Subject: 20 litre crop-spraying drone

Hello,

We supply spraying equipment to farm dealers and contractors. They now ask us for a battery quadcopter that sprays fields too wet or too steep for a tractor. We expect to sell 2,000 a year and would like you to design and build it.

It must carry 20 kg of liquid and take off at no more than 60 kg. Full thrust should be at least 1.8 times the take-off weight, for gusts. It has to fly on the packs our customers already own: 51.8 V, 20 Ah, 8 kg, 244 x 104 mm and 228 mm high under the handle, with a key groove and a latch lug. We want six minutes of hover with a full tank and a fifth of the charge left.

Growers change between fine and coarse drops during the day. We need 5 L/min as a fine spray and 12 L/min as a coarse one.

One person drives it between fields in a pickup. It must fold by hand, without tools, to no more than 1.1 x 1.1 m on the floor and 0.8 m high. The tank must also come out by hand for rinsing. Expect rain, dust, pesticide and daily washing. Dealers will do the repairs, so a broken arm should be replaceable with ordinary hand tools.

We can pay 5,500 euros ex works, without battery and charger.

We know you as a light-metal and plastics works. You told us that you don't lay up carbon fibre, and that your injection presses take pieces up to about 500 mm long. Please stay within that.

Regards,
Purchasing, spraying equipment

# The design

**Lift and battery time**

The battery is given, so hover current decides the rotor. I aim at 31.5 kg with the battery. My sum of the pieces comes to 32.8 kg, so I size everything for 52.8 kg at take-off, or 129 N per rotor.

I take a 937 mm propeller, with two blades 447 mm long that our presses can still mould. Its disc area is 0.69 m², and the ideal power is 129^1.5 / √(2 x 1.2 x 0.69) = 1.14 kW. I estimate 6.2 N m at 2,480 rpm, which is 1.6 kW at the shaft. Four of those draw about 145 A at 86 per cent efficiency. Then 20 Ah lasts 8.3 minutes, or 6.6 with a fifth kept back. A 760 mm propeller would be easier to fold, but ideal power rises as the diameter falls. It would draw about 179 A and leave 5.4 minutes, so it loses.

At 3,600 rpm thrust grows with speed squared to 270 N, and torque to 13 N m. That is 2.1 times the weight. A direct-drive outrunner rated at 6.5 N m, 13 at peak, is meant to cover both with no gearbox to seal. Hover leaves it 5 per cent and full speed nothing, so its heating has to be worked out. Six minutes allow 160 A, and power grows with weight^1.5. The hover margin is thus only 7 per cent of the weight: at 52.8 x (160 / 145)^(2/3) = 56 kg it is gone. So I can't spend the customer's whole 60 kg.

The rotor turns on a 12 mm shaft in two sealed 6001 bearings. Stator, magnets and speed controller are bought. We turn the base, bell and shaft.

**Folding four long arms past each other**

The motors stand about 1.24 m apart across the aircraft. With propellers that makes 2.2 m, so fixed arms are out. Each arm is 562 mm from fold pin to motor, while the pins lie only 454 mm apart lengthwise. Arms in one plane would collide when folded. I therefore put the front pins 142 mm above the rear ones, measured along the pins, and the front arms fold over the rear arms. Leaning the frame 7.5 degrees toward the nose brings the open motor mounts within about 16 mm of one height. Each motor is rolled 6 degrees on its arm, which levels the rotor across the arm; about 5 degrees of lean along the arm remain.

The frame is two 30 x 50 x 3 mm cross beams and two 20 x 60 x 3 mm side rails in aluminium. A welded frame would lose temper at the joints and need straightening. Extruded angles and M6 screws can be assembled straight from the drilling jig, and a dealer can undo them. Crush sleeves stand inside the tubes under the main bolts.

The arm is a bought carbon tube, 40 x 36 mm, since we can't lay one up. At the end of its root sleeve it sees 270 N x 454 mm = 123 N m, which is 57 MPa on a section modulus of 2,160 mm³. At the fold pin the moment is 152 N m. Two lined bronze bushes 41 mm apart take 3.7 kN each from it, or about 61 MPa on 10 x 6 mm, and the latch adds about an eighth.

The hinge block is two die-cast A380 shells per corner. That makes 16,000 shells a year, and at 5,500 euros for the aircraft I can't mill ribbed blocks in that number. The dies pay instead. Casting asks for draft, even ribs and a split at mid-height. Hollow dowels line up the two pin bores. The shell's throat at the beam is solid, with a gusset. I estimate 120 MPa there at full thrust, which a load test must confirm.

A screwed collar would lock the arm, but it is slow and can be left half tight. I use an over-centre lever. Its nose presses a striker against disc springs, 47 mm from the pin. Full thrust and peak torque ask 29 N m there, and the factor of 1.5 usual in aircraft makes that 1.5 x 29 / 0.047 = 930 N. Six single springs would press with 650 N, or 31 N m, which leaves hardly any margin. So twelve stand in six nested pairs and press with 960 N, or 45 N m. A tenth of a millimetre changes that by 120 N, so shims of 0 to 1 mm set the spring height. A lip hooks round the nose, a safety catch snaps over the lever, and a Hall sensor reports that the lever is shut.

The blades fold too. They are glass-filled nylon, moulded round an aluminium bush. Each pulls with 2.6 kN at full speed, and its 6 mm bolt carries that in two shear planes: 2,600 / 56.5 = 46 MPa.

**Liquid, from the sump to the drop**

A hydraulic nozzle ties drop size to pressure and flow, so a change of spray means a change of nozzle. A spinning disc sets the drop by its speed. I hang one on a folding stalk under each front motor. The 78 mm disc must bring the liquid to rim speed. At 15,000 rpm and 3 L/min that takes 0.05 kg/s x 61 m/s x 0.039 m = 0.12 N m, the motor's rating. At 6,000 rpm the same torque handles 7.5 L/min. Two pumps of 7.5 L/min each feed the discs.

The tank hangs between the rails with its load about 30 mm ahead of the rotors' centre, so trim changes little as it empties. The battery stands behind it. The tank is hollow and far wider than its mouths, so an injection mould's core couldn't come out. It is rotationally moulded in HDPE with a 3 mm wall. Two necks give hand-sized openings. Pumps, filter, flow meter and level switch all ride on the tank and leave with it.

**Covers, leads and legs**

Housings that carry units are glass-filled nylon. The orange covers are ASA, for sunlight. All stay under 400 mm. The hoods have no gaskets: the electronics beneath are cased or potted.

The legs are bent 20 x 2 mm tube with rubber feet. They push into die-cast sockets under the hinges.

Each arm needs about 36 A in hover. Two 10 AWG leads run inside the tube to a connector in the arm root, then round a 25 mm roller on the fold pin, which keeps their bend radius as the arm folds. They reach a potted distribution board under the tail cover. Hoses run under the front arms. They hang about 3 mm clear of a leg bolt at the fold, so their ties must be placed with care.

**Putting it together and taking it apart**

Beams, angles and rails come first, then hinges and legs. Arms are built on the bench and pinned in, and each then gets its latch and propeller. Tail deck, battery bay, board and tail cover follow, then the arm clips, the nose with its electronics, the tank as a unit, and the battery last. A broken arm comes off once its latch is open, its fold pin drawn and its connector parted; on a front arm the hose must be freed too.

To remove the tank, lift out the battery, draw two detent pins, release two push-in hoses and part four plugs. It then lifts up, back and out.

**Check against the request**

- Payload 20 kg: met for volume, not shown for the hinges' strength. The tank holds about 20.8 L to the brim, so there is little air above a full load.
- Take-off under 60 kg: met by estimate at 52.8 kg; weigh the first aircraft.
- Thrust 1.8 times weight: 2.1 by calculation; to be tested.
- Six minutes with a fifth left: 6.6 calculated; to be tested.
- Fine 5 L/min: 6 by disc torque; drop size to be tested.
- Coarse 12 L/min: to be tested. Discs and pumps are rated for 15, but at 12 the 3.5 mm feed passages alone take at least 0.5 of the pumps' 2 bar. The losses in hoses, strainer and valves must be added up.
- Folded 1.1 x 1.1 x 0.8 m: met, at about 0.93 x 0.83 x 0.72 m. The splayed rear blades set the width.
- Folding and tank removal by hand: met for the tank, which needs no tool; folding is to be tested, as the lever has to push the latch springs to 960 + 0.43 x 1,200 = 1,480 N on its way shut. The hand force on the 38.5 mm lever, with friction, is still to be calculated.
- Arm replaced with hand tools: met. The fold pin takes a 5 mm key and a 13 mm spanner.
- Given battery: not shown. The guide ribs leave 0.3 mm a side round 244 x 104 mm. I must ask the buyer for the pack's tolerances, the places of its groove and lug, and whether it gives 440 A at full thrust.
- Rain, dust, pesticide and daily washing: to be tested, above all under the open hoods and in the motors, which draw air over their windings.
- Presses and lay-up: met. The longest injection moulding is the blade, at 447 mm of about 500, and the carbon tube is bought.
- 5,500 euros: not costed; pieces and labour need pricing before release. Cast hinges, sawn extrusions, direct drive and bought tubes serve it.

The 7 per cent hover margin stays open: if the test uses it up, weight must come off. Past the latch's 45 N m an arm lifts off its stop and rocks on the springs, which can upset control, though the shut lever still holds it. Gust loads are yet to be compared with that. A broken hinge throat could drop the aircraft on someone, and a quadcopter also can't stay up on three rotors.

The flight controller therefore has to keep the aircraft within 5 m of the ground, at 7 m/s at most, and inside a marked field. If it loses its balance, all motors must stop within 0.3 s. None of this is in the model yet. In those 0.3 s three rotors at full thrust can add 810 / 32.8 x 0.3 = 7.4 m/s to the empty aircraft and carry it 3 m. Thrown from 6 m up at 14.4 m/s, it lands within 14.4 / 9.8 x √(14.4² + 2 x 9.8 x 6) = 26 m more. I plan the field's limits 50 m from people. On a 30 degree slope the 26 m become 41, so wind and rolling must be reckoned in before that distance stands. Edges beside roads and houses would stay unsprayed, which is a question for the buyer. The cut-off has to be tested on a tether before the first free flight.

One need is missed, and it holds up the release: a hinge throat that is sure to last. The stress of each take-off and gust has to be set against what the A380 casting stands over the aircraft's life, and the throat thickened until that fatigue sum and the load test both hold. The weight comes out of the hover margin. The model below doesn't have the thicker throat.

design.py (build123d, millimetres) builds the pieces and their assembly, and ends with product, the parts list, where each made piece names the folder of its shop programs. Its other words: bodies: what moves as one, the first standing still; joins: how the copies of a body hold; joints: a tree, each at 0 in the pose drawn; stops: copies that meet at the end of a range; followers: pushed along until they touch; springs: their two ends; cables: drawn only; order: each copy with the way it comes from, and how far; show: about six seconds of the product at work; limbs: a latch, tab or flap that bends as part of its piece; carries: the load of its use; yearly: how many are made in a year; spec: the ratings, loads, sizes and flows of such a product; drives: what moves each axis; tools: tool points with their payload; balances: it walks, flies, swims or balances. Part 1 of 4:

FILE: design.py
"""Crop-spraying quadcopter, 20 litres: folding arms, drop-in tank and battery, two disc atomizers. The nose points to -y."""
import functools
import math
from collections import namedtuple

from build123d import *


ADD, CUT, KEEP = Mode.ADD, Mode.SUBTRACT, Mode.INTERSECT
X, Y, Z = Vector(1, 0, 0), Vector(0, 1, 0), Vector(0, 0, 1)
BOTH = (1, -1)
Bore = namedtuple("Bore", "at along d depth kind", defaults=["plain"])  # kinds: plain, reamed, tapped, blind (tapped)
PITCH = {3: 0.5, 4: 0.7, 5: 0.8, 6: 1, 8: 1.25}  # ISO 261
CLEAR = {3: 3.4, 4: 4.5, 5: 5.5, 6: 6.6}  # ISO 273


def tan(angle):
    return math.tan(math.radians(angle))


def polar(r, angle, x=0, y=0):
    return x + r * math.cos(math.radians(angle)), y + r * math.sin(math.radians(angle))


def spot(frame, *point):
    return (frame * Pos(*point)).position


def aim(frame, way):
    return (spot(frame, *way) - frame.position).normalized()


# ---- Frame. Its axes lean toward the nose, with the four fold pins along z.
FRAME_LEAN = 7.5
FRAME = Pos(0, 6, 480) * Rot(FRAME_LEAN, 0, 0)
PIN_X, PIN_Y, PIN_Z = 203, 227, 71
BEAM_HALF, BEAM_W, BEAM_H, BEAM_Y, TUBE_WALL = 160, 30, 50, 7, 3  # cross beams
BEAM_IN, BEAM_OUT = BEAM_Y + BEAM_W / 2, BEAM_Y - BEAM_W / 2
RAIL_X, RAIL_W, RAIL_H = 150, 20, 60
RAIL_IN, RAIL_OUT = RAIL_X - RAIL_W / 2, RAIL_X + RAIL_W / 2
RAIL_SLOPE = math.degrees(math.atan2(PIN_Z, PIN_Y - BEAM_IN))
RAIL_HALF = math.hypot(PIN_Z, PIN_Y - BEAM_IN)
RAIL = FRAME * Rot(-RAIL_SLOPE, 0, 0)
ANGLE_SHORT, ANGLE_SHORT_T, ANGLE_LONG, ANGLE_LONG_T, ANGLE_H = 35, 9, 57, 7, 50  # corner angles
# M6 10.9 in a triangle: full thrust shears the worst bolt with 1.7 kN, and each grips with 2 kN
ANGLE_BEAM_BOLTS, ANGLE_RAIL_BOLTS = [(23.5, 16.5), (23.5, -16.5)], [(19, 16), (19, -16), (49, 0)]
CRUSH_SLEEVE = {4: (4.2, 6), 5: (5.2, 7), 6: (6.2, 10)}  # bore and outside, by bolt
LOOM_X, LOOM_HOLE, RAIL_LOOM_HOLE = 52, 22, 18  # cable ways
DECK_BOLT_X, DECK_BOLT_Z, DECK_T = 58, -13, 3  # decks
STAY_X, STAY_W, STAY_H, STAY_L, STAY_BOLT_Z, STAY_SCREW_Y = 65, 10, 15, 100, 17, (-262, -330)
DECK_BOLTS = {-1: [(DECK_BOLT_X, DECK_BOLT_Z), (STAY_X, STAY_BOLT_Z)], 1: [(DECK_BOLT_X, DECK_BOLT_Z)]}
RAIL_TIE_Y, TIE_W, TIE_T = BEAM_IN + 35, 4.8, 1.2

# ---- Arm fold. In an arm's axes x runs out along it from the pin, and it folds toward +y.
ARM_SWEEP, ARM_FOLD, ARM_REACH, ARM_OFFSET = 41, 125, 562, -7
TUBE_D, TUBE_BORE, TUBE_START = 40, 36, 35
FOLD_PIN_D, FOLD_PIN_L = 10, 60  # ISO 7379 shoulder screw
BUSH_D, BUSH_L, BUSH_FLANGE, BUSH_T = 12, 6, 18, 1
CAST_DRAFT, DRAFT, WALL = 1.5, 1, 2.5
CHEEK_IN, CHEEK_OUT, SHELL_H, SHELL_RIB = BEAM_H / 2, 29, 32, 3.5
FORK_END, FORK_NEAR, FORK_FAR = 36, 22, -37
GUSSET_X, GUSSET_W, GUSSET_R, RELIEF_DEPTH, RELIEF_R, THROAT_END = -80, 14, 20, 7, 6, -22  # the shell's throat, at the beam's end
KNUCKLE_HALF, KNUCKLE_H, KNUCKLE_END, EAR_IN = 24.6, 23.7, 38, 17
SLEEVE_D, SLEEVE_END, ROOT_SCREW_X = 47, 108, 70
LEG_AT, LEG_BOLT_R, LEG_BOLT_ANGLE, LEG_TURN = (-50, BEAM_Y), 26, 63, 27
LEG_BOLTS = [polar(LEG_BOLT_R, 90 + LEG_TURN + k * LEG_BOLT_ANGLE, *LEG_AT) for k in BOTH]
SHELL_BOLT, SHELL_BOSS_D, BOLT_WASHER = (-118, BEAM_Y), 15, (6.4, 12, 1.6)
DOWEL_D, DOWEL_L, ROLLER_D, ROLLER_L = 10, 2 * SHELL_H - 0.2, 25, 2 * EAR_IN - 1
SHELL_GRID = [(-5, 0, 76, 0), (2, -19, 62, 0), (0, -7.5, 55, 90), (18, -7.5, 55, 90), (-20, -7.5, 55, 90)]  # middle, length and turn of each rib
KNUCKLE_WALL, KNUCKLE_POCKET, KNUCKLE_POCKET_Z = 4.4, (32, 8.5, 2.2), (-16.5, -5.5, 5.5, 16.5)
LINK_AT, LINK_SPAN, LINK_H, LINK_BACK, LINK_LEG, LINK_T = (28, -48), 76, 30, 12, 20, 2.5
LINK_TAIL, LINK_NOSE, LINK_MITRE, LINK_SEAT, LINK_WELL, LATCH_PIN_D = 10, 8, 52, 20, 6.1, 5
LEVER_H, LEVER_HUB_R, LEVER_TIP, LEVER_BACK, LEVER_FOOT, MAGNET_D, MAGNET_H = 24.2, 5, 38.5, 3, 25, 6, 3
CAM_R, CAM_THROW, CAM_PAST = 3.5, 5, 24  # the nose lies 0.43 past its dead centre
# Six nested pairs of disc springs, 12.9 free, press the striker on the nose with 960 N: 45 N m about the fold pin, where full thrust and peak torque ask 29.
# The striker's nut holds them at 240 N while the latch is open; shims of 0 to 1 set the fitted height.
STRIKER_Y, STRIKER_D, STRIKER_L, STRIKER_H, STRIKER_FLATS, STRIKER_SHIM, STRIKER_LIFT = -47, 8, 35, 5.3, 13, 0.5, 0.6
DISC_SPRING, DISC_SPRINGS, SPRINGS_FITTED = (8.2, 16, 1.8), 6, 12.1  # each a nested pair of DIN 2093 A 16, 0.9 thick
JAW_T, JAW_W, JAW_HOOK, JAW_PAD_Y, LUG_T, LUG_HALF = 2.5, 20, 2.2, -31, 7, 11
SAFETY_W, SAFETY_T, SAFETY_GAP, SAFETY_BITE, SADDLE_L, SADDLE_T = 14, 1.9, 0.5, 1.5, 12, 2.5
LEVER_X = LINK_AT[0] + LINK_SPAN
CAM_X = LEVER_X + polar(CAM_THROW, 180 + CAM_PAST)[0]
JAW_X = CAM_X - CAM_R - STRIKER_H
LUG_FACE = JAW_X - JAW_T - SPRINGS_FITTED - STRIKER_SHIM
BUFFER_X, BUFFER_D, BUFFER_L, BUFFER_SCREW = 182, 47, 28, 28
CLIP_X, CLIP_Y = polar(BUFFER_X, ARM_FOLD - ARM_SWEEP, *polar(ARM_OFFSET, ARM_FOLD - ARM_SWEEP + 90))
CLIP_OUT, CLIP_R, CLIP_T, CLIP_W, CLIP_BOLTS = PIN_X + CLIP_X - RAIL_OUT, BUFFER_D / 2, 4, 22, (-67, -77)
CLIP_MOUTH, CLIP_FLARE, CLIP_EYE_D, CLIP_FOOT, EAR_T, SLIT = 43.8, 16, 6, -84, 10, 1.6
TIE_X = (222, 473)
SENSOR_L, SENSOR_H, CONNECTOR_X, CONNECTOR_L = 14, 4, 70, 44  # inside the tube

# ---- Motor mount. Its origin lies on the tube's axis, under the motor.
MOTOR_ROLL = 6
CLAMP_FROM, CLAMP_TO, CLAMP_D, CLAMP_TOP, CLAMP_DECK_T = -46, 42, 47, 24, 4
CLAMP_LUG, CLAMP_LOW, CLAMP_SLIT, PINCH_X, PINCH_Z, LOCATE_X = 14, -36, 2, (-26, 8, 29), -30, (-8, 10)
MOUNT_FROM, MOUNT_TO, MOUNT_HALF, PLATE_T, MOUNT_TOP, MOUNT_HUMP, HUMP_TO = -88, 52, 33, 3, 45, 57, -56
PLATE_TOP, PLATE_SIZE, PLATE_R = CLAMP_TOP + PLATE_T, (MOUNT_TO - MOUNT_FROM, 2 * MOUNT_HALF + 1), 6
MOTOR_SCREWS = [(i * 20, j * 28) for i in BOTH for j in BOTH]
ESC_FROM, ESC_TO, ESC_H, ESC_TAB_T, ESC_SCREWS = -33, 39, 13, 2.6, [(-31, -24.5), (34, 24.5)]
LEAD_SLOT_X, LEAD_SLOT, BOOT_L, BOOT_T, PHASE_X, PHASE_HOLE = -66, (32, 22), 13.5, 1.5, -28, 12
SPIN_LEAD_AT, SMALL_GROMMET_HOLE = (-62, 24), 7
LENS_D, LENS_H, LENS_BORE, LENS_TAB_T, LENS_SCREW_Y, LAMP_BOARD_D, BOARD_T = 43, 25, 37.4, 3, 7.5, 39, 1.6

# ---- Motor, from its foot up; profiles are (radius, height)
MOTOR_D, MOTOR_H, SHAFT_D, PILOT_D = 104, 49, 12, 16
BEARING_D, BEARING_W, BEARING_Z = 28, 8, (6, 26)  # 6001 bearings
STATOR_D, STATOR_BORE, STATOR_Z, STATOR_H, SLOTS, POLES = 96, 36, 14, 20, 36, 42
BASE_T, BEARING_SEAT, PRELOAD_H = 8, BEARING_D + 0.02, 1.4  # G7: the upper outer ring is bonded, the lower one slides on a wave washer of 40 N
STATOR_SEAT, JOURNAL_D = STATOR_BORE - 0.05, SHAFT_D + 0.01  # a gap for retaining compound; m5
GROOVE_D, GROOVE_W, CIRCLIP_T, THRUST_T = 29.4, 1.3, 1.2, 2  # DIN 472 and DIN 7349
GROOVE_Z = BEARING_Z[0] - PRELOAD_H - CIRCLIP_T
# Vanes under the bell draw air in through the base, over the windings and out at the rim
VANES, VANE_T, VANE_Z, VANE_H, VANE_ROOT_R = 10, 4, 40, 3, 7
AIR_INLETS, AIR_INLET_D = [polar(45, k * angle) for k in BOTH for angle in range(54, 127, 12)], 6.5
BASE_OUTSIDE = [(17.5, 36), (STATOR_SEAT / 2, 35.5), (STATOR_SEAT / 2, STATOR_Z), (20, STATOR_Z), (20, BASE_T), (39, BASE_T), (41, 4), (49.5, 4), (49.5, 0)]
BASE_INSIDE = [(14.5, 0), (BEARING_SEAT / 2, 0.5), (BEARING_SEAT / 2, 34), (12, 34), (12, 36)]
BELL_PROFILE = [(8.5, 34), (8.5, VANE_Z), (50, VANE_Z), (50.45, VANE_Z + 0.5), (50.45, 46), (52, 46), (52, 47.5), (50.5, MOTOR_H)]
BELL_BORE, SHAFT_END, PILOT_H, NUT_WELL_D = 11.97, BEARING_Z[0] + 1, 3, 11
HUB_SCREWS = [(i * 9, j * 15.5) for i in BOTH for j in BOTH]

# ---- Propeller
BLADE_PIVOT, HUB_W, HUB_D, HUB_T, STRAP_W, STRAP_T = 37.5, 26, 48, 5, 22, 3
STRAP_RECESS = (46, 14, 0.8)
# At full speed a blade pulls with 2.6 kN: 24 MPa across its solid eye, 13 MPa under its bush, 46 MPa in the bolt's two shear planes
BLADE_BOLT_D, BLADE_BOLT_L = 6, 18  # shoulder screw; its low head passes under the front arm as a rear one folds
ROOT_T, ROOT_W, ROOT_END, WASHER_T, WASHER_D, BLADE_SLEEVE_D, BLADE_SLEEVE_L = 10.2, 31, 26, 0.5, 20, 10, 12
WAVE_FITTED = BLADE_SLEEVE_L - ROOT_T - 2 * WASHER_T
ROOT_RIM, ROOT_WEB = 3, 4  # the shank is cored in front of the solid eye
BLADE_BUSH = (BLADE_SLEEVE_D + 0.2, WASHER_D, ROOT_T)  # moulded in
# distance from the pivot, leading edge, trailing edge, thickness, pitch angle, height
BLADE_ROWS = [(18, 14.5, -15, 5.7, 0, 0), (36, 15, -20.5, 5.7, 6, 0), (58, 18, -30, 5.4, 16, 0), (85, 23, -43, 4.8, 21, 0), (120, 24, -44, 4.6, 21, 0), (165, 22, -39, 4.4, 19.5, 0),
              (215, 19, -34, 4.1, 17.5, -1), (270, 17, -28, 3.7, 15.5, -2), (325, 14, -23, 3.2, 14, -3), (380, 10, -19, 2.6, 12.5, -5), (431, 2, -16, 1.8, 11, -7)]
BLADE_LAND, BLADE_CAMBER, BLADE_FOLD = 1, 0.0025, (-111, 117)
BLUNT_FROM, BLUNT_ANGLE = BLADE_ROWS[2][0], 2  # both edges thicken toward the shank

# ---- Stalk and atomizer
STALK_PIVOT, STALK_LEAN, STALK_HALF, STALK_WALL, STALK_DRAFT, STALK_OPEN = (17, -68), 45, 14.3, 2.9, 0.6, 94
STALK = Pos(STALK_PIVOT[0], 0, STALK_PIVOT[1]) * Rot(0, STALK_LEAN, 0)
STALK_BACK = [(-10.4, -10), (-10, 9, 8), (40, 14, 200), (92, 12, 3), (97, 4), (128, -9, 4), (129, -31)]
STALK_BELLY = [(108, -31), (70, -17), (30, -10)]
STALK_RIBS, STALK_SPINE, STALK_SLEEVE_L = range(7, 70, 7), [(2, 9), (2, 11.5), (40, 15.5, 200), (86, 13.5), (86, 11), (40, 12)], 22
ATOMIZER = Pos(148, 0, -207) * Rot(0, -23, 0)
CAN_D, CAN_BORE, CAN_FROM, CAN_TO, CAN_FLOOR, CAN_HOLE, CAN_SCREW_Y = 39.5, 35.5, 15, 78, 4, 9, 12.5
FIN_FROM, FIN_PITCH, FINS, FIN_GAP, FIN_DEPTH = 19, 3.2, 11, 1.6, 0.7
COLLAR_FROM, COLLAR_TO, COLLAR_D, COLLAR_HALF, COLLAR_REACH, COLLAR_BOLTS = 34, 77, 45, 11.1, 50, [(-43, 59), (-33, 71)]
COLLAR_PINCH, COLLAR_STEP, FEED_TUBE_D, VALVE_STEM = (-26, 48), 55, 6, 8
SHROUD_D, SHROUD_TOP_D, SHROUD_T, FEED_X = 92, 72, 2, 28
DISC_D, DISC_FACE, DISC_T, DISC_HUB_D, DISC_HUB_TOP, DISC_RIBS, DISC_RIB_H = 78, -5, 2, 9, 0, 48, 1.5  # it throws clear under the shroud's rim
FUNNEL_D, FUNNEL_MOUTH, FUNNEL_TOP = 67, 16, CAN_FROM - SHROUD_T

# ---- Landing gear
SKID_D, SKID_WALL, SKID_R, SKID_Z, SKID_DROP = 20, 2, 50, 18, (88, 76)
SKID_RUN = [(188, -424, 148), (201, -388, SKID_Z), (201, -275, SKID_Z), (187, -158, 93), (187, 133, 93), (189, 255, SKID_Z), (189, 397, SKID_Z)]
FEET, FOOT_L, FOOT_D, FOOT_SCREW = [(201, -313), (189, 294)], 42, 30, 19
SOCKET_D, SOCKET_L, SOCKET_T, SOCKET_BOLTS = 29, 55, 4.5, (-26, -45)
SOCKET_WEB = [(15, 0), (16, -7), (28, -10), (21, -SOCKET_L)]
BAR_D, BAR_WALL, BAR_Z, BAR_END, BAR_KNEE = 18, 1.5, 214, 12, 70
TEE_HALF, TEE_REACH, TEE_T, TEE_GAP, TEE_BOLTS = 26, 42, 3, 0.2, [(0, -17), (16.5, 17.5), (-16.5, 17.5)]

# ---- Tank
TANK_WALL, TANK_SHOULDER, TANK_RIDGE, NECK_LEAN = 3, 538, 650, 10
TANK_PLAN = [(160, -138, 30), (160, -48, 30), (188, -10, 30), (188, 95, 42)]
TANK_SIDE = [(-114, 580), (-146, 405), (-108, 300), (-70, 262), (-5, 262), (68, 335), (68, 580)]
TANK_FRONT = [(137, 580), (135, 372), (88, 262)]
NECK_AT, NECK_W, NECK_L, NECK_R, MOUTH = (92, -24, 687), 104, 192, 24, (72, 160, 12)
NECKS = [Pos(s * NECK_AT[0], *NECK_AT[1:]) * Rot(0, s * NECK_LEAN, 0) for s in BOTH]
RING_W, RING_L, RING_R, RING_LOW, RING_T, RING_MOUTH = 118, 210, 29, -16, 3, (82, 168, 12)
BEAD_IN, BEAD_W, GASKET_SQUEEZE = 2.5, 2.5, 2.4  # the gasket seals on a narrow bead: 40 N all round, 20 N at the catch
LID_W, LID_L, LID_R, LID_H, LID_HINGE, LID_LUG_X, LID_LUG_W, LID_PIN_D = 128, 218, 33, 14, (115, -4), 11, 4.4, 3
CATCH_Y, CATCH_W, CATCH_T, CATCH_LOW, CATCH_LIP = 1 - LID_L / 2, 56, 1.4, -23, 5
BARB_X, BARB_W, BARB_H, BARB_BITE = range(-22, 23, 11), 4, 7, 1.4
VENT_AT, VENT_D = (0, 88), 6
GASKET, GASKET_HOLE, GASKET_T = (LID_W - 2 * WALL + 0.4, LID_L - 2 * WALL + 0.4, LID_R - WALL), (100, 192, 20), 8  # closed-cell EPDM, ASTM D1056 2A1
OUTLET, OUTLET_D, OUTLET_BORE, PICKUP_GAP = Pos(0, -90, 282) * Rot(135, 0, 0), 20, 14, 3
PUMP_FACE, PAD = Pos(0, 21, 288) * Rot(-135, 0, 0), (160, 60, 10)
PUMP_AXIS, PUMP_SCREWS = 32, [(x, j * 25) for x in (18, 66) for j in BOTH]
LEVEL, LEVEL_D = OUTLET * Pos(40, 0), 12
TANK_KEY, TANK_KEY_Y = (10, 44, 20), 65  # stands in the seat's pocket
TANK_PIN_D, TANK_PIN_Y, TANK_PIN_Z = 5, 76, TANK_SHOULDER - TANK_KEY[2] / 2  # through seat and key
REDUCER_AT, REDUCER_RISE, REDUCER_L = (147, 23, 377), 40, 44
SEAT_Y, SEAT_L, SEAT_SCREW, PAD_FROM, PAD_TO = 48, 58, 15, -112, -84

# ---- Battery and bay
BAY_Y, BAY_LOW, BAY_HALF_W, BAY_HALF_L, BAY_RIBS, BAY_RIB_W = 150, 311, 126, 56, (108, 136, 164, 192), 22
BAY_RAIL_BOLTS, BAY_BEAM_BOLT_X = [(108, -20), (136.5, -20)], 14
BATTERY, BATTERY_BAND, BATTERY_LUG = (244, 104, 228), 198, 3
BATTERY_PADS, BATTERY_PAD_D, BATTERY_PAD_T, BATTERY_LOW = [(i * 95, BAY_Y + j * 28) for i in BOTH for j in BOTH], 30, 4, BAY_LOW + WALL + 3
GUIDE_X, GUIDE_Y, GUIDE_PLAY, GUIDE_TOP, BAY_KEY_X, BAY_KEY_DEPTH = 88, 122, 0.3, 446, 50, 6
PACK_CATCH_W, PACK_CATCH_T, PACK_CATCH_FOOT, PACK_CATCH_BITE = 56, 2.8, 4.5, 2.5  # a thumb frees it with 12 N

# ---- Nose. A facet is three of its corners, and stands on both sides.
NOSE_RIM, NOSE_LEDGE = 527, 570
NOSE_SIDES = [((164, -148, 527), (173, -328, 527), (162, -149, 567)), ((173, -328, 527), (99, -392, 527), (91, -377, 590)),
              ((99, -392, 527), (0, -417, 527), (91, -377, 590)), ((164, -148, 527), (0, -148, 527), (162, -149, 567))]
NOSE_HUMP = [((122, -152, 570), (166, -322, 570), (72, -226, 611)), ((169, -321, 567), (91, -377, 589), (116, -312, 596)),
             ((0, -401, 591), (91, -377, 590), (0, -220, 618)), ((125, -154, 570), (0, -154, 570), (0, -218, 620))]
NOSE_NOTCH = [(-140, 500), (-140, 545), (-168, 545), (-174, 564), (-215, 564), (-290, 553), (-320, 526), (-321, 500)]
POST_AT, POST_SEAT, POST_TOP, POST_D, POST_DRAFT = (143, -222), 586, 626, 34, 3.5
CHIN_LOW = 440
CHIN_SIDES = [((172, -327, 527), (98, -391, 527), (97.6, -390.6, 512)), ((98, -391, 527), (0, -416, 527), (0, -415.5, 512)), ((172, -327, 527), (148, -250, 527), (168, -325, 480)),
              ((148, -250, 527), (0, -250, 527), (0, -254, 440)), ((173, -327, 514), (99, -391, 514), (70, -368, 440)), ((99, -391, 513), (0, -416, 513), (0, -389, 440)),
              ((170, -325, 482), (170, -250, 482), (95, -300, 440))]
CHIN_SCREWS = [(s * x, y) for s in BOTH for x, y in ((100, -268), (104, -340))]
BAY_NOTCH = (100, 151, 400)
CAMERA_AT, CAMERA_ROOF, CAMERA_BACK, CAMERA_HALF, CAMERA_SCREW_X = (0, -374, 468), 494, -350, 59, 36
RADAR_Y, RADAR, RADAR_SCREWS = -331, (94, 100, 82), [(s * 34, y) for s in BOTH for y in (-294, -334)]
WHIP_AT, WHIP_SEAT, STUD_D = (134, -288), 482, 6
NOSE_DECK = [(76, -250), (132, -258, 6), (148, -322, 8), (86, -374, 8), (30, -394, 8)]
NOSE_DECK_HOLE = (0, -268, 22)
# name: place, size, grams
AVIONICS = {"Flight controller": ((0, -312), (72, 48, 18), 90), "Power module": ((92, -304), (34, 52, 14), 45), "CAN hub": ((46, -359), (44, 30, 14), 50),
            "Radio": ((-96, -306), (50, 54, 22), 95), "Satellite receiver": ((-40, -359), (50, 30, 15), 60)}

# ---- Tail
TAIL_RIM, TAIL_LEDGE, TAIL_TOP = 457, 497, 524
TAIL_SIDES = [((166, 192, 457), (166, 296, 457), (164, 192, 494)), ((166, 296, 457), (146, 338, 457), (160, 288, 494)),
              ((146, 338, 457), (0, 350, 457), (102, 304, 524)), ((166, 190, 457), (0, 190, 457), (166, 192, 494))]
TAIL_HUMP = [((165, 192, 486), (165, 290, 486), (100, 240, 524)), ((100, 211, 470), (0, 211, 470), (0, 214, 524))]
HOLDER, HOLDER_SIZE, HOLDER_TOE = Pos(-72, 268, TAIL_TOP) * Rot(0, -45, 0), (16, 21, 32), -7
TAIL_NOTCH = [(180, 440), (180, 474), (198, 475), (200, 478), (216, 478), (218, 474), (262, 475), (290, 456), (291, 440)]
TAIL_SCREWS = [(s * 118, 312) for s in BOTH]
TAIL_DECK = [(76, 264), (130, 270, 6), (130, 326, 6), (30, 338, 8)]
GROMMET_HOLE, GLAND_D, FEED_LEAD_D, DATA_LEAD_AT = 16, 16, 9, (0, 259)
TAIL_DECK_HOLE = (-82, 297, GROMMET_HOLE)
BOX_HALF, BOX_FROM, BOX_TO, BOX_LOW, BOX_DRAFT, BOX_SCREWS = 96, 263, 340, 318, 3, [(s * 104, y) for s in BOTH for y in (282, 300)]
REAR_RADAR_Z, REAR_RADAR_SCREW_X = 360, 30
BOARD_AT, BOARD_SIZE, BOARD_LIFT, BOARD_PEGS = (0, 291), (132, 64), 8, [(i * 61, j * 27) for i in BOTH for j in BOTH]
TRAY_T, TRAY_PLAY, TRAY_EAR_T, POTTING_OVER, TRAY_SCREWS = 1.5, 1, 2, 3, [(s * 74, y) for s in BOTH for y in (-18, 26)]
TRAY_LOW, TRAY_TOP = DECK_T - BOARD_LIFT, BOARD_T + POTTING_OVER + 1.4
TERMINAL_W, TERMINAL_H, LUG_REACH, FEED_LUG_T, FEED_LUG_H = 13, 11, 12, 2, 16
BOARD_ARM_PLUGS, BOARD_FEED, BOARD_AUX_PLUGS = [(s * 48, y) for s in BOTH for y in (-20, -4)], [(13, -4), (-13, -4)], [(48, 14), (-48, 14)]
BOARD_FUSES, BOARD_CAPACITORS, BOARD_RESISTOR, BOARD_LAMP = [(33.6, 14), (-33.6, 14)], [(-13.5, 13), (8.5, 13)], (-30, 25), (-19.3, 25)
BOARD_CAN_PLUGS = {name: (15 * k, -27) for k, name in enumerate(("spray", "rear right", "battery", "nose", "rear left"), -2)}
Plug = namedtuple("Plug", "length width height pitch hole")
FEED_PAD_HOLE, XT90, XT30 = 6.4, Plug(21, 10, 30, 10.9, 6), Plug(10.2, 5.2, 20, 5, 2.7)
BOARD_PLUGS = [(plug, Pos(x, y, BOARD_T) * Rot(0, 0, 180 * (x < 0))) for plug, places in ((XT90, BOARD_ARM_PLUGS), (XT30, BOARD_AUX_PLUGS)) for x, y in places]  # keyed end, minus, outward


# ---- Drilled holes
def sleeved(mouth, along, bolt, width):
    """Through a box tube: the near wall guides a crush sleeve, which stands on the far wall."""
    return [Bore(mouth, along, CLEAR[bolt], width), Bore(mouth, along, CRUSH_SLEEVE[bolt][1] + 0.1, TUBE_WALL)]


RAIL_BOLTS = {"angle": [spot(Rot(RAIL_SLOPE, 0, 0), 0, e * (PIN_Y - BEAM_IN - y), z - e * PIN_Z) for e in BOTH for y, z in ANGLE_RAIL_BOLTS],
              "clip": [spot(Rot(RAIL_SLOPE, 0, 0), 0, e * (PIN_Y - CLIP_Y), -e * (PIN_Z + z)) for e in BOTH for z in CLIP_BOLTS],
              "bay": [Vector(0, y, z) for y, z in BAY_RAIL_BOLTS]}
RAIL_HOLES = [*(hole for kind, points in RAIL_BOLTS.items() for p in points for hole in sleeved(p + X * RAIL_W / 2, -X, 6 if kind == "angle" else 4, RAIL_W)),
              *(Bore((0, SEAT_Y + k * SEAT_SCREW, RAIL_H / 2), -Z, 3.2, TUBE_WALL) for k in BOTH)]
BEAM_HOLES = [hole for s in BOTH for hole in (
    *(Bore((s * (PIN_X + x), y, BEAM_H / 2), -Z, DOWEL_D, BEAM_H, "reamed") for x, y in (LEG_BOLTS[0], SHELL_BOLT)),
    *sleeved((s * BAY_BEAM_BOLT_X, BEAM_Y, -BEAM_H / 2), Z, 5, BEAM_H),
    *(hole for x, z in ANGLE_BEAM_BOLTS for hole in sleeved((s * (RAIL_IN - x), BEAM_OUT, z), Y, 6, BEAM_W)),
    *(hole for x, z in DECK_BOLTS[-1] for hole in sleeved((s * x, BEAM_IN, z), -Y, 5, BEAM_W)),
    Bore((s * (RAIL_X - 1), BEAM_IN, 0), -Y, RAIL_LOOM_HOLE, TUBE_WALL), Bore((s * LOOM_X, BEAM_Y, BEAM_H / 2), -Z, LOOM_HOLE, TUBE_WALL))]
ANGLE_HOLES = [*(Bore((x, 0, z), Y, CLEAR[6], ANGLE_SHORT_T) for x, z in ANGLE_BEAM_BOLTS), *(Bore((0, y, z), X, CLEAR[6], ANGLE_LONG_T) for y, z in ANGLE_RAIL_BOLTS)]
LINK_IN_SHELL = tuple(spot(Rot(0, 0, -ARM_SWEEP), *LINK_AT))[:2]
SHELL_HOLES = [Bore((0, 0, FOLD_PIN_L / 2), -Z, FOLD_PIN_D, FOLD_PIN_L / 2 - CHEEK_IN, "reamed"), Bore((*LINK_IN_SHELL, LINK_SEAT), -Z, LATCH_PIN_D, LINK_SEAT - LINK_H / 2, "reamed"),
               *(Bore((*p, SHELL_H), -Z, DOWEL_D, SHELL_H, "reamed") for p in (*LEG_BOLTS, SHELL_BOLT))]
ROOT_HOLES = [Bore((0, 0, KNUCKLE_H), -Z, BUSH_D, 2 * KNUCKLE_H, "reamed"), Bore((ROOT_SCREW_X, ARM_OFFSET + SLEEVE_D / 2, 0), -Y, 3, 5, "tapped"),
              Bore((LUG_FACE, STRIKER_Y, 0), -X, STRIKER_D + 0.2, LUG_T)]
JAW_HOLES = [Bore((-JAW_T, 0, 0), X, STRIKER_D + 0.2, JAW_T)]
LINK_HOLES = [Bore((x, 0, LINK_H / 2), -Z, LATCH_PIN_D, LINK_H, "reamed") for x in (0, LINK_SPAN)]
LEVER_HOLES = [Bore((0, 0, LEVER_H / 2), -Z, LATCH_PIN_D, LEVER_H, "reamed")]
CLIP_HOLES = [*(Bore((CLIP_T, y, 0), -X, CLEAR[4], CLIP_T) for y in CLIP_BOLTS), *(Bore((CLIP_OUT + 13.5, k * 28, 0), Vector(polar(1, k * (CLIP_FLARE - 90))), CLIP_EYE_D, CLIP_T + 1) for k in BOTH)]
CLAMP_HOLES = [*(Bore((x, CLAMP_LUG, PINCH_Z), -Y, CLEAR[4], 2 * CLAMP_LUG) for x in PINCH_X), *(Bore((x, -CLAMP_D / 2, 0), Y, 3, 5, "tapped") for x in LOCATE_X),
               *(Bore((*p, CLAMP_TOP), -Z, 3, CLAMP_DECK_T, "tapped") for p in ESC_SCREWS),
               *(Bore((*p, CLAMP_TOP), -Z, CLEAR[4], CLAMP_DECK_T) for p in MOTOR_SCREWS), *(Bore((CLAMP_TO, k * LENS_SCREW_Y, PINCH_Z), -X, 3, 6, "blind") for k in BOTH)]
BASE_HOLES = [*(Bore((*p, 0), Z, 4, BASE_T, "tapped") for p in MOTOR_SCREWS), Bore((PHASE_X, 0, 0), Z, PHASE_HOLE, BASE_T), *(Bore((*p, 0), Z, AIR_INLET_D, BASE_T / 2) for p in AIR_INLETS)]
BELL_HOLES = [*(Bore((*p, MOTOR_H), -Z, 4, MOTOR_H - VANE_Z, "tapped") for p in HUB_SCREWS), *(Bore((k * BLADE_PIVOT, 0, MOTOR_H), -Z, NUT_WELL_D, MOTOR_H - VANE_Z) for k in BOTH)]
HUB_HOLES = [*(Bore((k * BLADE_PIVOT, 0, HUB_T), -Z, BLADE_BOLT_D, HUB_T, "reamed") for k in BOTH), *(Bore((*p, HUB_T), -Z, CLEAR[4], HUB_T) for p in HUB_SCREWS)]
STRAP_HOLES = [Bore((k * BLADE_PIVOT, 0, STRAP_T), -Z, BLADE_BOLT_D, STRAP_T, "reamed") for k in BOTH]
STALK_BOLTS = [Vector(), *(spot(STALK.inverse() * ATOMIZER, x, 0, z) for x, z in COLLAR_BOLTS)]
STALK_HOLES = [Bore(p + Y * STALK_HALF, -Y, 4.2, 2 * STALK_HALF) for p in STALK_BOLTS]
CAN_HOLES = [Bore((0, k * CAN_SCREW_Y, CAN_FROM), Z, CLEAR[3], CAN_FLOOR) for k in BOTH]
COLLAR_HOLES = [Bore((x, COLLAR_HALF, z), -Y, CLEAR[4], 2 * COLLAR_HALF) for x, z in (*COLLAR_BOLTS, COLLAR_PINCH)]
COLLAR_HOLES += [Bore((FEED_X, 0, COLLAR_TO), -Z, 8, VALVE_STEM + 2, "blind"), Bore((FEED_X, 0, COLLAR_STEP), Z, FEED_TUBE_D - 0.2, 10)]
SOCKET_HOLES = [Bore((0, 0, 0), -Z, SKID_D + 0.1, SOCKET_L, "reamed"), *(Bore((SOCKET_D / 2, 0, z), -X, CLEAR[4], SOCKET_D) for z in SOCKET_BOLTS)]
RING_HOLES = [Bore((LID_LUG_X + 3, *LID_HINGE), -X, LID_PIN_D - 0.1, 2 * LID_LUG_X + 6)]
LID_HOLES = [Bore((LID_LUG_X + 7, *LID_HINGE), -X, LID_PIN_D + 0.2, 2 * LID_LUG_X + 14)]
PAD_HOLES = [Bore((s * x, y, PAD[2]), -Z, 3, PAD[2]) for s in BOTH for x, y in PUMP_SCREWS]
TANK_HOLES = [Bore(OUTLET.position, aim(OUTLET, -Z), OUTLET_D + 0.5, TANK_WALL + 1), Bore(LEVEL.position, aim(LEVEL, -Z), LEVEL_D, TANK_WALL + 1)]
SEAT = RAIL * Pos(0, SEAT_Y, RAIL_H / 2)
KEY_HOLES = [Bore((TANK_KEY[0] / 2, TANK_PIN_Y - TANK_KEY_Y, 0), -X, TANK_PIN_D + 1, TANK_KEY[0])]
SEAT_HOLES = [Bore(spot(SEAT.inverse(), RAIL_W / 2, TANK_PIN_Y, TANK_PIN_Z), -X, TANK_PIN_D + 0.2, RAIL_W)]
BEAMS = {e: FRAME * Pos(0, e * PIN_Y, -e * PIN_Z) * Rot(0, 0, 90 + 90 * e) for e in (-1, 1)}  # -1 is the nose end; y points to the frame's middle
STAY_Z, BEAM_FACE = NOSE_RIM + DECK_T + STAY_H / 2, spot(BEAMS[-1], 0, BEAM_OUT, STAY_BOLT_Z)
STAY_AT = BEAM_FACE + Vector(0, -tan(FRAME_LEAN), 1) * (STAY_Z - BEAM_FACE.Z)
STAY_HOLES = [Bore(BEAM_FACE - STAY_AT, aim(FRAME, -Y), 5, 12, "blind"), *(Bore((0, y - STAY_AT.Y, -STAY_H / 2), Z, 4, 9, "blind") for y in STAY_SCREW_Y)]
BAY_HOLES = [*(Bore(spot(RAIL, s * RAIL_IN, y, z), X * -s, CLEAR[4], WALL + 1) for s in BOTH for y, z in BAY_RAIL_BOLTS),
             *(Bore(spot(BEAMS[1], s * BAY_BEAM_BOLT_X, BEAM_Y, BEAM_H / 2 + 3), aim(FRAME, -Z), CLEAR[5], 3) for s in BOTH)]
PACK_CATCH = Plane.YZ.location
PACK_CATCH_SEAT = PACK_CATCH.inverse() * BEAMS[1] * Pos(0, BEAM_Y, BEAM_H / 2 + 3)
PACK_CATCH_HOLES = [Bore(spot(PACK_CATCH_SEAT, s * BAY_BEAM_BOLT_X, 0, 0), aim(PACK_CATCH_SEAT, Z), CLEAR[5], PACK_CATCH_FOOT) for s in BOTH]
REAR_RADAR = Pos(0, BOX_TO - (TAIL_RIM - DECK_T - REAR_RADAR_Z) * tan(BOX_DRAFT), REAR_RADAR_Z) * Rot(-90 - BOX_DRAFT, 0, 0)
BOX_HOLES = [*(Bore(spot(REAR_RADAR, s * REAR_RADAR_SCREW_X, 0, 0), aim(REAR_RADAR, -Z), CLEAR[4], WALL) for s in BOTH),
             Bore(REAR_RADAR.position, aim(REAR_RADAR, -Z), 8, WALL), Bore((0, 285, BOX_LOW), Z, 14, WALL)]


# ---- Features
def outline(points):
    """A flat face through corners (x, y) or (x, y, radius)."""
    face = Face(Wire.make_polygon([p[:2] for p in points]))
    for x, y, radius in (p for p in points if len(p) == 3):
        face = face.fillet_2d(radius, [face.vertices().sort_by_distance((x, y, 0))[0]])
    return face if face.normal_at().Z > 0 else -face


def shrunk(points, inset):
    with BuildSketch() as sketch:
        add(outline(points))
        if inset:
            offset(amount=-inset, kind=Kind.INTERSECTION)
    return sketch.sketch


def both_sides(half):
    return [*half, *((-p[0], *p[1:]) for p in reversed(half))]


def prism(sketch, z0, z1, draft=0, on=Plane.XY):
    """The sketch carried from z0 to z1, narrowing by the draft on its way."""
    way = Z * (z1 - z0)
    solid = Solid.extrude(Pos(0, 0, z0) * sketch.faces()[0], way)
    if draft:
        solid = solid.draft([f for f in solid.faces() if abs(f.normal_at().Z) < 0.01], Plane((0, 0, z0), z_dir=way), draft)
    return solid.moved(on.location if isinstance(on, Plane) else on)


def rod(d, z0, z1, at=(0, 0), draft=0, on=Plane.XY):
    """A round of diameter d at z0, narrowing by the draft toward z1."""
    foot, length = Plane((*at, z0), x_dir=X, z_dir=Z * (z1 - z0)), abs(z1 - z0)
    solid = Solid.make_cone(d / 2, d / 2 - length * tan(draft), length, foot) if draft else Solid.make_cylinder(d / 2, length, foot)
    return solid.moved(on.location if isinstance(on, Plane) else on)


def slab(x0, x1, y0, y1, z0, z1, r=0, draft=0, on=Plane.XY):
    return prism(outline([(x, y, r) if r else (x, y) for x, y in ((x0, y0), (x1, y0), (x1, y1), (x0, y1))]), z0, z1, draft, on)


def pad(w, l, z0, z1, r=0, draft=0, at=(0, 0), on=Plane.XY):
    return slab(at[0] - w / 2, at[0] + w / 2, at[1] - l / 2, at[1] + l / 2, z0, z1, r, draft, on)


def spun(profile):
    """A profile of (radius, height) revolved about z."""
    return Solid.revolve(Plane.XZ * outline(profile), 360, Axis.Z)


def bores(holes):
    """What drills, reamers and taps take away."""
    tools = []
    for hole in holes:
        mouth = Plane(hole.at, z_dir=hole.along)
        if hole.kind == "blind":
            core, end = (hole.d - PITCH[hole.d]) / 2, hole.depth + 3 * PITCH[hole.d]
            tools.append(mouth * spun([(0, 0), (hole.d / 2, 0), (hole.d / 2, hole.depth), (core, hole.depth), (core, end), (0, end + 0.6 * core)]))
        else:
            tools.append(rod(hole.d, -0.3, hole.depth + 0.3, on=mouth))
    return tools


def faceted(facets, middle, z0, z1, inset=0):
    """The body round the middle that the facets and their mirror images bound, each set in by inset."""
    solid = slab(-300, 300, middle[1] - 300, middle[1] + 300, z0, z1)
    for corners in facets:
        for side in BOTH:
            a, b, c = (Vector(side * x, y, z) for x, y, z in corners)
            inward = (b - a).cross(c - a).normalized()
            inward *= math.copysign(1, inward.dot(Vector(middle) - a))
            if side > 0 or abs(inward.X) > 1e-6:
                solid = solid.split(Plane(a + inward * inset, z_dir=inward), Keep.TOP)
    return solid


def drilled(blank, holes):
    with BuildPart() as piece:
        add(blank)
        for tool in bores(holes):
            add(tool, mode=CUT)
    return piece.part


# ---- Frame
def make_side_rail():
    with BuildPart() as rail:
        with BuildSketch(Plane.XZ):
            Rectangle(RAIL_W, RAIL_H)
            Rectangle(RAIL_W - 2 * TUBE_WALL, RAIL_H - 2 * TUBE_WALL, mode=CUT)
        extrude(amount=RAIL_HALF + RAIL_H, both=True)
        for end in BOTH:
            split(bisect_by=Plane((0, end * RAIL_HALF, 0), z_dir=(0, *polar(-end, RAIL_SLOPE))))
        add(bores(RAIL_HOLES), mode=CUT)
    return rail.part


def make_cross_beam():
    with BuildPart() as beam:
        with BuildSketch(Plane.YZ), Locations((BEAM_Y, 0)):
            Rectangle(BEAM_W, BEAM_H)
            Rectangle(BEAM_W - 2 * TUBE_WALL, BEAM_H - 2 * TUBE_WALL, mode=CUT)
        extrude(amount=BEAM_HALF, both=True)
        add(bores(BEAM_HOLES), mode=CUT)
    return beam.part


def angle_section():
    return outline([(0, 0), (ANGLE_SHORT, 0), (ANGLE_SHORT, ANGLE_SHORT_T, 2), (ANGLE_LONG_T, ANGLE_SHORT_T, 2.5), (ANGLE_LONG_T, ANGLE_LONG, 2), (0, ANGLE_LONG)])


def make_corner_angle():
    with BuildPart() as angle:
        extrude(angle_section(), amount=ANGLE_H / 2, both=True)
        add(bores(ANGLE_HOLES), mode=CUT)
    return angle.part


def make_deck_stay():
    """Stands on edge on the nose deck and ties it to the top of the cross beam."""
    with BuildPart() as stay:
        with BuildSketch(Plane.XZ.offset(STAY_L)):
            Rectangle(STAY_W, STAY_H)
        extrude(amount=-STAY_L - STAY_H)
        split(bisect_by=Plane((0, 0, 0), z_dir=aim(FRAME, -Y)))
        add(bores(STAY_HOLES), mode=CUT)
    return stay.part


def link_well():
    """Room for the link pin's head, or for a 7 mm socket to ISO 2725 on its nut."""
    return slab(LINK_AT[0] - LINK_WELL, LINK_AT[0] + LINK_WELL, LINK_AT[1] - LINK_WELL, FORK_FAR - 0.1, CHEEK_IN + 1, LINK_SEAT, 5.5, 2, Rot(0, 0, -ARM_SWEEP))


@functools.cache
def shell_casting():
    """Half a hinge block: a ribbed cheek, half the stop wall, a post and the seat of the latch link. Its solid throat is relieved round the rail's corner."""
    # the block is split at mid height
    arm = Rot(0, 0, -ARM_SWEEP)
    near, far, toe = (tuple(spot(arm, x, y))[:2] for x, y in ((FORK_END, FORK_NEAR), (FORK_END, FORK_FAR), (-52, FORK_NEAR)))
    inner, rail, edge, gusset = SHELL_BOLT[0] - 10, RAIL_OUT - PIN_X + 0.5, BEAM_IN - 0.5, BEAM_OUT - GUSSET_W
    heel = far[0] - (gusset - far[1]) / tan(ARM_SWEEP)
    plan = outline([(*near, 4), (*far, 4), (heel, gusset, GUSSET_R), (GUSSET_X, gusset, GUSSET_R), (inner, BEAM_OUT, 5), (inner, edge, 5),
                    (LEG_BOLTS[0][0] + SHELL_BOSS_D / 2, edge), (rail, edge - RELIEF_DEPTH, RELIEF_R), (rail, toe[1], 4), (*toe, 6)])
    with BuildSketch() as pockets:
        add(plan)
        offset(amount=-SHELL_RIB)
        add(outline([(GUSSET_X, gusset), (heel, gusset), (THROAT_END, BEAM_Y), (THROAT_END, LEG_BOLTS[1][1]), (GUSSET_X, LEG_BOLTS[1][1])]), mode=CUT)
    with BuildPart() as shell:
        add(prism(plan, CHEEK_IN, SHELL_H, CAST_DRAFT))
        add([prism(pocket, SHELL_H, CHEEK_OUT, 3) for pocket in pockets.faces()], mode=CUT)
        for x, y, length, turn in SHELL_GRID:
            add(pad(length, WALL, CHEEK_OUT, SHELL_H, draft=3, on=arm * Pos(x, y) * Rot(0, 0, turn)))
        add(rod(27, CHEEK_OUT, SHELL_H, draft=3))
        add(rod(22, SHELL_H, FOLD_PIN_L / 2, draft=3), mode=CUT)
        add([rod(SHELL_BOSS_D, CHEEK_OUT, SHELL_H, at, 3) for at in (*LEG_BOLTS, SHELL_BOLT)])
        stop = ARM_OFFSET - KNUCKLE_HALF + CHEEK_IN * tan(CAST_DRAFT)
        add(slab(-22, FORK_END - 2, FORK_FAR + 0.6, stop, CHEEK_IN, 0, 2, CAST_DRAFT, arm))
        add(rod(SHELL_BOSS_D, CHEEK_IN, 0, LEG_BOLTS[1], DRAFT))
        add(prism(outline([(rail + 1, toe[1] - 0.5), (toe[0] - 1, toe[1] - 0.5), (-19, 42), (-19, 34), (-23, 34), (-23, 40), (toe[0] - 3, toe[1] - 4), (rail + 1, toe[1] - 4)]), CHEEK_IN, 0, CAST_DRAFT))
        ear = outline([(LINK_AT[0] - 8.5, FORK_FAR + 3), (LINK_AT[0] - 8.5, LINK_AT[1] - 8.5, 7.5), (LINK_AT[0] + 7.9, LINK_AT[1] - 8.5, 7.5), (LINK_AT[0] + 7.9, FORK_FAR + 3)])
        add(prism(ear, CHEEK_IN, CHEEK_IN + 1, CAST_DRAFT, arm))
        add(prism(ear, CHEEK_IN, LINK_H / 2 + 0.4, CAST_DRAFT, arm))
        add(link_well(), mode=CUT)
        add([rod(DOWEL_D - 1, z, CHEEK_IN, LEG_BOLTS[1], 0.6) for z in (0, SHELL_H)], mode=CUT)
    return shell.part


def make_hinge_shell_a():
    return drilled(shell_casting(), SHELL_HOLES)


def make_hinge_shell_b():
    return mirror(make_hinge_shell_a(), Plane.XY)


@functools.cache
def clip_moulding():
    """A C for the folded arm's buffer ring, on a webbed strut from the rail."""
    strut = [(0, -61), (CLIP_OUT, -27), (CLIP_OUT - 22, 16), (0, -32)]
    with BuildSketch() as rim:
        add([outline(strut), outline([(0, CLIP_FOOT), (CLIP_T, CLIP_FOOT), (CLIP_T, -40), (0, -40)])])
        with Locations((CLIP_OUT, 0)):
            Circle(CLIP_R + CLIP_T)
        for k in BOTH:
            add(outline([(CLIP_OUT + 8, k * 21), (CLIP_OUT + 21, k * 25, 1.5), (CLIP_OUT + 20, k * 29.5, 1.5), (CLIP_OUT + 7, k * 26)]))
        with Locations((CLIP_OUT, 0)):
            Circle(CLIP_R, mode=CUT)
        lip = CLIP_OUT + math.sqrt(CLIP_R ** 2 - CLIP_MOUTH ** 2 / 4)
        add(outline([polar(run, k * CLIP_FLARE, lip, k * CLIP_MOUTH / 2) for run, k in ((-5, 1), (25, 1), (25, -1), (-5, -1))]), mode=CUT)
    with BuildSketch() as window:
        add(shrunk(strut, 3))
        with Locations((CLIP_OUT, 0)):
            Circle(CLIP_R + 3.2, mode=CUT)
        fillet(window.vertices(), 0.8)
    with BuildPart() as clip:
        for k in BOTH:
            add(prism(rim.sketch, 0, k * CLIP_W / 2, 0.6))
            add(prism(window.sketch, k * CLIP_W / 2, k * 1.5, DRAFT), mode=CUT)
    return clip.part


def make_arm_clip():
    return drilled(clip_moulding(), CLIP_HOLES)


# ---- Arm
ALONG_TUBE = Plane.YZ.shift_origin((0, ARM_OFFSET, 0))


def root_hollow():
    """The room between the knuckle's ears, where the leads pass the pin; a wall closes it on the fold's side."""
    wall = prism(outline([(KNUCKLE_HALF - KNUCKLE_WALL, -30), (40, -30), (40, 30), (KNUCKLE_HALF - KNUCKLE_WALL, 30)]), 17, -4, DRAFT, ALONG_TUBE)
    return pad(70, 2 * EAR_IN + 0.6, 16, -30, draft=-DRAFT, on=ALONG_TUBE) - wall + pad(39, 2 * EAR_IN - 0.6, TUBE_START - 4, 15, 3, -DRAFT, on=ALONG_TUBE)


def knuckle_pockets():
    (length, height, depth), face = KNUCKLE_POCKET, ARM_OFFSET + KNUCKLE_HALF
    return [pad(length, height, -face - 1, depth - face, 1.5, 3, (KNUCKLE_END / 2 - 2, z), Plane.XZ) for z in KNUCKLE_POCKET_Z]

@functools.cache
def root_casting():
    near, far = ARM_OFFSET + KNUCKLE_HALF, ARM_OFFSET - KNUCKLE_HALF
    knuckle = outline([(KNUCKLE_END, near, 2), (-near, near, near - 0.5), (-near, -10, 12), (2, far, 3), (KNUCKLE_END, far, 2)])
    with BuildPart() as root:
        add(rod(SLEEVE_D, KNUCKLE_END - 4, SLEEVE_END, on=ALONG_TUBE))
        for k in BOTH:
            add(prism(knuckle, 0, k * KNUCKLE_H, CAST_DRAFT))
            add(slab(LUG_FACE - LUG_T, LUG_FACE, LINK_AT[1] - LINK_BACK + LINK_T + 0.1, -26, 0, k * LUG_HALF, 1, 0.6))
            add(slab(LUG_FACE - 2, JAW_X + 2, JAW_PAD_Y, -26, 0, k * JAW_W / 2, 1, DRAFT))
            add(prism(outline([(LUG_FACE - 36, -29), (LUG_FACE - LUG_T + 1, STRIKER_Y + 10), (LUG_FACE - LUG_T + 1, -29)]), 0, k * 3, CAST_DRAFT))
        add(root_hollow(), mode=CUT)
        add(knuckle_pockets(), mode=CUT)
        add(rod(TUBE_D - 0.8, SLEEVE_END, TUBE_START + 0.5, draft=DRAFT, on=ALONG_TUBE), mode=CUT)
        add(rod(32, TUBE_START + 1, TUBE_START - 5, draft=3, on=ALONG_TUBE), mode=CUT)
    return root.part


def make_arm_root():
    with BuildPart() as root:
        add(root_casting())
        add(rod(TUBE_D + 0.1, SLEEVE_END, TUBE_START, on=ALONG_TUBE), mode=CUT)
        add(bores(ROOT_HOLES), mode=CUT)
    return root.part


def make_latch_link():
    with BuildPart() as link:
        add(slab(-LINK_TAIL, LINK_SPAN + 30, -LINK_BACK, LINK_LEG - LINK_BACK, -LINK_H / 2, LINK_H / 2))
        add(slab(-LINK_TAIL, LINK_SPAN + 30, LINK_T - LINK_BACK, LINK_LEG, LINK_T - LINK_H / 2, LINK_H / 2 - LINK_T), mode=CUT)
        split(bisect_by=Plane((LINK_SPAN + LINK_NOSE, 0, 0), z_dir=(*polar(1, 180 - LINK_MITRE), 0)))
        add(bores(LINK_HOLES), mode=CUT)
    return link.part


def lever_section():
    """A nose that stands past its dead centre when the foot lies on the tube. The foot's channel holds the magnet."""
    sole = ARM_OFFSET - TUBE_D / 2 - LINK_AT[1]
    with BuildSketch() as section:
        Circle(LEVER_HUB_R)
        with Locations(polar(CAM_THROW / 2, 180 + CAM_PAST)):
            SlotCenterToCenter(CAM_THROW, 2 * CAM_R, CAM_PAST)
        add(outline([(0, -1.5), (LEVER_TIP, -LEVER_BACK), (LEVER_TIP, 0.5, 2), (0, 4.8)]))
        with Locations((LEVER_FOOT, 0)):
            add(outline(both_sides([(1.5, 0), (1.5, sole - 7), (4.5, sole - 5, 1), (4.5, sole, 0.5)])))
        with Locations((LEVER_FOOT, sole)):
            Rectangle(MAGNET_D + 0.2, 2 * (MAGNET_H + 0.2), mode=CUT)
    return section.sketch


def make_latch_lever():
    with BuildPart() as lever:
        extrude(lever_section(), amount=LEVER_H / 2, both=True)
        add(bores(LEVER_HOLES), mode=CUT)
    return lever.part


def jaw_section():
    """Lies under the striker's head. Its lip hooks round the shut lever's nose, so that the link can't swing out; its heel keeps it from turning."""
    heel, inside, tip = JAW_PAD_Y - STRIKER_Y - 0.3, -STRIKER_FLATS / 2 - 0.3, STRIKER_H + JAW_HOOK
    return outline([(0, heel), (-JAW_T, heel), (-JAW_T, inside - JAW_T, 2), (tip, inside - JAW_T, 1.5), (tip, inside), (0, inside)])


def make_striker_jaw():
    with BuildPart() as jaw:
        extrude(jaw_section(), amount=JAW_W / 2, both=True)
        add(bores(JAW_HOLES), mode=CUT)
    return jaw.part


SAFETY_ROOT, SAFETY_HOOK = TUBE_D / 2 + SADDLE_T + 0.5, ARM_OFFSET - LINK_AT[1] + LEVER_BACK + 0.2


def make_safety_catch():
    """A saddle on the tube with a finger whose barb snaps over the shut lever's tip."""
    barb = SAFETY_GAP + SAFETY_BITE
    with BuildPart() as catch:
        add(rod(TUBE_D + 2 * SADDLE_T, 0, SADDLE_L, draft=DRAFT))
        add(slab(-11, 11, 0, TUBE_D, 0, SADDLE_L, draft=DRAFT), mode=KEEP)
        add(slab(-SAFETY_W / 2, SAFETY_W / 2, TUBE_D / 4, SAFETY_HOOK + 10, 0, SAFETY_T, 3, DRAFT))
        with BuildSketch(Plane.YZ):
            Polygon((SAFETY_HOOK, 0), (SAFETY_HOOK, -barb), (SAFETY_HOOK + 0.6, -barb), (SAFETY_HOOK + 5, 0), align=None)
        extrude(amount=SAFETY_W / 2 - 1, both=True)
        add(rod(TUBE_D + 0.04, 0, SADDLE_L, draft=-0.6), mode=CUT)
    return catch.part


def make_arm_tube():
    with BuildPart() as tube:
        with BuildSketch(Plane.YZ.offset(TUBE_START - ARM_REACH)):
            Circle(TUBE_D / 2)
            Circle(TUBE_BORE / 2, mode=CUT)
        extrude(amount=ARM_REACH - TUBE_START + CLAMP_TO)
        add(pad(*LEAD_SLOT, 0, TUBE_D, PLATE_R, at=(LEAD_SLOT_X, 0)), mode=CUT)
        add(bores([Bore((x, -TUBE_D / 2, 0), Y, 3.2, 3) for x in LOCATE_X]), mode=CUT)
    return tube.part


def pinch_ear(inside, screw):
    """The ear of a rubber sleeve, its slit and the hole of its screw."""
    ear = prism(outline([(inside, -8), (screw + 7, -8, 7), (screw + 7, 8, 7), (inside, 8)]), -EAR_T / 2, EAR_T / 2, on=Plane.YZ)
    return ear, slab(-SLIT / 2, SLIT / 2, 0, 50, -30, 30), rod(3.2, -EAR_T / 2, EAR_T / 2, (screw, 0), on=Plane.YZ)


def make_buffer_ring():
    ear, slit, hole = pinch_ear(TUBE_D / 2, BUFFER_SCREW)
    with BuildPart() as ring:
        Cylinder(BUFFER_D / 2, BUFFER_L)
        chamfer(ring.edges().filter_by(GeomType.CIRCLE), 1)
        add(ear)
        Hole(TUBE_D / 2)
        add(slit, mode=CUT)
        add(hole, mode=CUT)
    return ring.part


# ---- Motor mount
def clamp_section():
    with BuildSketch() as section:
        Circle(CLAMP_D / 2)
        with Locations((0, CLAMP_TOP - CLAMP_DECK_T / 2)):
            RectangleRounded(2 * MOUNT_HALF, CLAMP_DECK_T, 1)
        add(outline(both_sides([(16, CLAMP_TOP - 1), (16, 12)])))
        add(outline(both_sides([(7, -20), (7, -25, 1), (CLAMP_LUG, -25, 1), (CLAMP_LUG, CLAMP_LOW, 2)])))
        Circle(TUBE_D / 2, mode=CUT)
    return section.sketch


def make_motor_clamp():
    with BuildPart() as clamp:
        add(prism(clamp_section(), CLAMP_FROM, CLAMP_TO, on=Plane.YZ))
        add(bores(CLAMP_HOLES), mode=CUT)
        add(slab(CLAMP_FROM, CLAMP_TO, -CLAMP_SLIT / 2, CLAMP_SLIT / 2, CLAMP_LOW, 0), mode=CUT)
    return clamp.part


def heat_plate_blank():
    with BuildSketch() as blank:
        with Locations(((MOUNT_FROM + MOUNT_TO) / 2, 0)):
            RectangleRounded(*PLATE_SIZE, PLATE_R)
        with Locations((LEAD_SLOT_X, 0)):
            RectangleRounded(*LEAD_SLOT, PLATE_R, mode=CUT)
        with Locations(*MOTOR_SCREWS):
            Circle(CLEAR[4] / 2, mode=CUT)
        with Locations(*ESC_SCREWS):
            Circle(CLEAR[3] / 2, mode=CUT)
        with Locations(SPIN_LEAD_AT):
            Circle(SMALL_GROMMET_HOLE / 2, mode=CUT)
    return blank.sketch


def make_heat_plate():
    with BuildPart() as plate:
        extrude(heat_plate_blank(), amount=PLATE_T)
    return plate.part


def make_lead_boot():
    """Lines the slots of the heat plate and the tube, and closes the gap between them."""
    (length, width), r = LEAD_SLOT, PLATE_R
    with BuildPart() as boot:
        add(pad(length + 0.5, width + 0.5, 0, -BOOT_L, r, DRAFT))
        add(pad(length + 4, width + 4, 0, BOOT_T, r + 2, DRAFT))
        add(pad(length - 2 * BOOT_T, width - 2 * BOOT_T, -BOOT_L, BOOT_T, r - BOOT_T, -DRAFT), mode=CUT)
    return boot.part


def mount_cover_form(inset):
    with BuildPart() as form:
        add(slab(MOUNT_FROM + inset, MOUNT_TO - inset, inset - MOUNT_HALF, MOUNT_HALF - inset, PLATE_TOP, MOUNT_HUMP - inset, 6 - inset, DRAFT))
        add(slab(HUMP_TO - inset, 80, -50, 50, MOUNT_TOP - inset, 70, draft=-8), mode=CUT)
    return form.part


def make_mount_cover():
    with BuildPart() as cover:
        add(mount_cover_form(0))
        add(mount_cover_form(WALL), mode=CUT)
        for x, y in MOTOR_SCREWS:
            add(pad(11, 9.5, MOUNT_TOP - 1, PLATE_TOP, 2, 0.6, (x, math.copysign(abs(y) - 0.7, y))))
            add(rod(6.2, MOUNT_TOP, PLATE_TOP, (x, y), -0.6), mode=CUT)
        add(rod(PHASE_HOLE, MOUNT_TOP, MOUNT_TOP - WALL, (PHASE_X, 0), -DRAFT), mode=CUT)
        add(rod(16, MOUNT_TOP, MOUNT_TOP - WALL, draft=-DRAFT), mode=CUT)
    return cover.part


def make_lamp_lens():
    with BuildPart() as lens:
        add(spun([(0, 0), (LENS_D / 2, 0), (LENS_D / 2 - 0.8, LENS_H, 11), (0, LENS_H)]))
        add(slab(-12.5, 12.5, CLAMP_LOW, -12, 0, LENS_TAB_T, 4, DRAFT))
        add(spun([(0, 0), (LAMP_BOARD_D / 2 + 0.15, 0), (LAMP_BOARD_D / 2 + 0.1, BOARD_T), (LENS_BORE / 2, BOARD_T), (LENS_BORE / 2 - 0.6, LENS_H - WALL, 8.5), (0, LENS_H - WALL)]), mode=CUT)
        with Locations(*((k * LENS_SCREW_Y, PINCH_Z) for k in BOTH)):
            Hole(CLEAR[3] / 2)
    return lens.part


def make_lamp_board():
    with BuildPart() as board:
        with BuildSketch():
            Circle(LAMP_BOARD_D / 2)
        extrude(amount=BOARD_T)
    return board.part


# ---- Motor
def make_motor_base():
    with BuildPart() as base:
        with BuildSketch(Plane.XZ):
            Polygon(*BASE_OUTSIDE, *BASE_INSIDE, align=None)
        revolve(axis=Axis.Z)
        add(rod(GROOVE_D, GROOVE_Z, GROOVE_Z + GROOVE_W), mode=CUT)
        add(bores(BASE_HOLES), mode=CUT)
    return base.part


VANE_APEX = VANE_T / 2 / math.sin(math.pi / VANES)
